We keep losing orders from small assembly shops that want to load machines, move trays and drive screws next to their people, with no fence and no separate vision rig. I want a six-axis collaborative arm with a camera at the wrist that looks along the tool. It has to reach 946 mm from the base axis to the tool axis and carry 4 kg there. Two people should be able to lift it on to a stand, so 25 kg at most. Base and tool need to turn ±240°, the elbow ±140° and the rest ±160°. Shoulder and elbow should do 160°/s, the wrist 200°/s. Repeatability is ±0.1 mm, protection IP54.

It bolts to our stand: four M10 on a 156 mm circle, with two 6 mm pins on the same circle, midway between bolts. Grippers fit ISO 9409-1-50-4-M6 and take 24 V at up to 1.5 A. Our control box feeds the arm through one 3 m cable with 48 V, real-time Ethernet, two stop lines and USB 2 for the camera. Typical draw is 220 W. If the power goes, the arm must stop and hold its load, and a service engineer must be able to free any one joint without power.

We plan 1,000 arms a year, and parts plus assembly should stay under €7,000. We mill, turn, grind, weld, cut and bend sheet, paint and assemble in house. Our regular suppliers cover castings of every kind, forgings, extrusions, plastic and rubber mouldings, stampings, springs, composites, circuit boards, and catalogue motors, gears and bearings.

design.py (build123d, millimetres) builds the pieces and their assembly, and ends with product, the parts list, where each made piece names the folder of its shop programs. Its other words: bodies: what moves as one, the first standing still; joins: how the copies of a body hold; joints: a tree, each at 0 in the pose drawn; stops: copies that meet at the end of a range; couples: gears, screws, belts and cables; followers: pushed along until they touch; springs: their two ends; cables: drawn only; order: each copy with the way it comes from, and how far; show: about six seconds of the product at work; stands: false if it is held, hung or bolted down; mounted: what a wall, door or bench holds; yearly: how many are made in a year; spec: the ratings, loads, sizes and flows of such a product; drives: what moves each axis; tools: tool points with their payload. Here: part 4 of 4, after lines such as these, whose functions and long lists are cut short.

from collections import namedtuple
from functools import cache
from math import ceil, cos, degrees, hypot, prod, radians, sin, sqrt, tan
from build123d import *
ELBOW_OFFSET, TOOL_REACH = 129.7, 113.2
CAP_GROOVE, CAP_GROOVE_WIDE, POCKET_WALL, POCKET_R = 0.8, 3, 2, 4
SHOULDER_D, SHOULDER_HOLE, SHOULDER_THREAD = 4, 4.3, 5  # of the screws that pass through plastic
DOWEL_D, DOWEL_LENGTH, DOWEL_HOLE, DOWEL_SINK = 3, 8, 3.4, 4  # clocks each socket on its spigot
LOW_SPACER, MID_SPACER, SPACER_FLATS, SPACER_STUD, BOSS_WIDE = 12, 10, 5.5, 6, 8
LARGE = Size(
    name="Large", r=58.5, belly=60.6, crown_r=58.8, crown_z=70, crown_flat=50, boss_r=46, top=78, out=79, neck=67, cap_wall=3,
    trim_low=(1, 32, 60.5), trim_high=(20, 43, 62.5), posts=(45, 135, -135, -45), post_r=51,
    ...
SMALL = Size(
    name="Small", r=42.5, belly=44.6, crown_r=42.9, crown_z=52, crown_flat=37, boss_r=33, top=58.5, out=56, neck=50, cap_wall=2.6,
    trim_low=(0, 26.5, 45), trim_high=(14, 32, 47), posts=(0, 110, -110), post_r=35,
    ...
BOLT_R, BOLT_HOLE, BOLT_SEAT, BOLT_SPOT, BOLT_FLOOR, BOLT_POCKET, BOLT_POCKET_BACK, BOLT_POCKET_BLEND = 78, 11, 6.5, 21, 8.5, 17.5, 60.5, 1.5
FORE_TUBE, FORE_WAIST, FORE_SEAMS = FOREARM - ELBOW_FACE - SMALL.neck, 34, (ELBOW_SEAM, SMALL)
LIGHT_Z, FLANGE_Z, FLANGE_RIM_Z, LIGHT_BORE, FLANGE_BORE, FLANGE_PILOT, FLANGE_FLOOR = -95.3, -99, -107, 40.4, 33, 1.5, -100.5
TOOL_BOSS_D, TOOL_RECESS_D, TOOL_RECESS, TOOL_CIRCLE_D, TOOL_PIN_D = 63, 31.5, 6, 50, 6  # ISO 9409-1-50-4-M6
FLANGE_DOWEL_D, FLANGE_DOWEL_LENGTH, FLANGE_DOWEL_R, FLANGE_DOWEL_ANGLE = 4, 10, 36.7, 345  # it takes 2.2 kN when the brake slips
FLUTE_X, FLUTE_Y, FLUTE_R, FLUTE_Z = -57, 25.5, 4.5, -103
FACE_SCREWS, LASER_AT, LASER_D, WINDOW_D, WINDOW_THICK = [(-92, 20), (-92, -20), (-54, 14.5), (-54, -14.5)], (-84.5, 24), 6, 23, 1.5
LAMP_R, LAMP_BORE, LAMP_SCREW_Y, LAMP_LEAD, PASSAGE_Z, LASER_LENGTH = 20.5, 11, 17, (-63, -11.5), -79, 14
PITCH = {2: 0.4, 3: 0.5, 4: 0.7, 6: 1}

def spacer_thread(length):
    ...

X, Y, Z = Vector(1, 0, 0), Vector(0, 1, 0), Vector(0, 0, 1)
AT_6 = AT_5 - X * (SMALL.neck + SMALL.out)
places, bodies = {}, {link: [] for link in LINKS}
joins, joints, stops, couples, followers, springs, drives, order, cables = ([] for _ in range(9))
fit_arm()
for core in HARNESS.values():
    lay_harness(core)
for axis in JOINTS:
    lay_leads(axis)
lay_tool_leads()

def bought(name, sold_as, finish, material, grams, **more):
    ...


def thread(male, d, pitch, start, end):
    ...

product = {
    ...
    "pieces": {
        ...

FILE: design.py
        **bought("Window", f"coated glass disc {WINDOW_D} x {WINDOW_THICK}", "clear", "glass", 1.6),
        **bought("Pilot laser", f"laser module {LASER_D} x {LASER_LENGTH}, class 1, 3.3 V 30 mA", "black paint", "brass", 2),
        **bought("Countersunk screw M4x12", "DIN 965 TX countersunk screw M4x12, 10.9", "blackened steel", "steel", 1.3, threads=[thread(True, 4, PITCH[4], [0, 0, -2], [0, 0, -LARGE.rim_screw])]),
        **{f"Spacer M3x{length}": {"bought": f"steel hexagon spacer M3 x {length}, male and female", "finish": "zinc steel", "material": "steel", "grams": 0.2 * length + 0.3,
                                   "threads": [thread(True, 3, PITCH[3], [0, 0, 0], [0, 0, -SPACER_STUD]), thread(False, 3, PITCH[3], [0, 0, length], [0, 0, length - spacer_thread(length)])]}
           for length in (LOW_SPACER, MID_SPACER, LARGE.post, SMALL.post)},
        # Screws that clamp metal are set with medium thread locker.
        **{name: {"bought": f"ISO4762 {name.split()[1]}", "finish": "blackened steel"} for name in places if name.startswith("Screw")},
        "Screw M3x16": {"bought": "ISO4762 M3x16", "finish": "stainless steel"},
        # The screws of caps and pod take none, since it cracks the plastic: they have a dry nylon patch. They stand inside the gaskets, so they seal their own holes;
        **{name: {"bought": f"sealing shoulder screw {SHOULDER_D} x {wall:g}, M3, with an O-ring under its head and a nylon patch", "finish": finish, "material": "steel", "grams": 1,
                  "threads": [thread(True, 3, PITCH[3], [0, 0, -wall], [0, 0, -wall - SHOULDER_THREAD])]}
           for name, wall, finish in (("Cap screw", POCKET_WALL, "blackened steel"), ("Pod screw", FLANGE_Z - FLUTE_Z, "stainless steel"))},
        **bought("Tapping screw 2.9x13", "pan-head sealing screw for plastics 2.9 x 13, with an O-ring under its head", "stainless steel", "steel", 0.7, threads=[thread(True, 2.9, -1.1, [0, 0, 0], [0, 0, -13])]),
        **{f"Countersunk screw M3x{j.rim_screw}": {"bought": f"ISO10642 M3x{j.rim_screw}", "finish": "blackened steel"} for j in FORE_SEAMS}, "Button screw M3x6": {"bought": "ISO7380 M3x6"},
        "Tapping screw 2.2x6.5": {"bought": "TAPPING 2.2x6.5"},
        "Dowel": {"bought": f"ISO2338 {DOWEL_D}x{DOWEL_LENGTH}"}, "Flange dowel": {"bought": f"ISO2338 {FLANGE_DOWEL_D}x{FLANGE_DOWEL_LENGTH}"},
    },
    "bodies": bodies, "joins": joins, "joints": joints, "stops": stops, "couples": couples, "followers": followers, "springs": springs,
    "drives": drives, "cables": cables, "order": order,
    "tools": [{"on": "Tool flange-1", "at": AT_6 - Z * TOOL_REACH, "payload_kg": 4}],
    "stands": False, "mounted": ["Base-1"],
    "show": [
        {"move": {"J2": -75, "J3": 65, "J4": -10}, "seconds": 1.2},
        {"move": {"J1": 60, "J6": 90}, "seconds": 0.8},
        {"light": True, "seconds": 0.4},
        {"move": {"J2": -112, "J3": 62, "J4": -50}, "seconds": 0.7},
        {"move": {"J2": -75, "J3": 65, "J4": -10}, "seconds": 0.6},
        {"move": {"J1": -80, "J5": 90, "J6": -190}, "seconds": 1.4},
        {"move": {"J1": 0, "J2": 0, "J3": 0, "J4": 0, "J5": 0, "J6": 0}, "seconds": 1.5},
    ],
    "spec": {"grams": 22600, "volts": 48, "watts": 220, "ip": 54, "mates": [["Tool flange-1", f"PCD {TOOL_CIRCLE_D}"], ["Base-1", f"PCD {2 * BOLT_R}"]]},
}
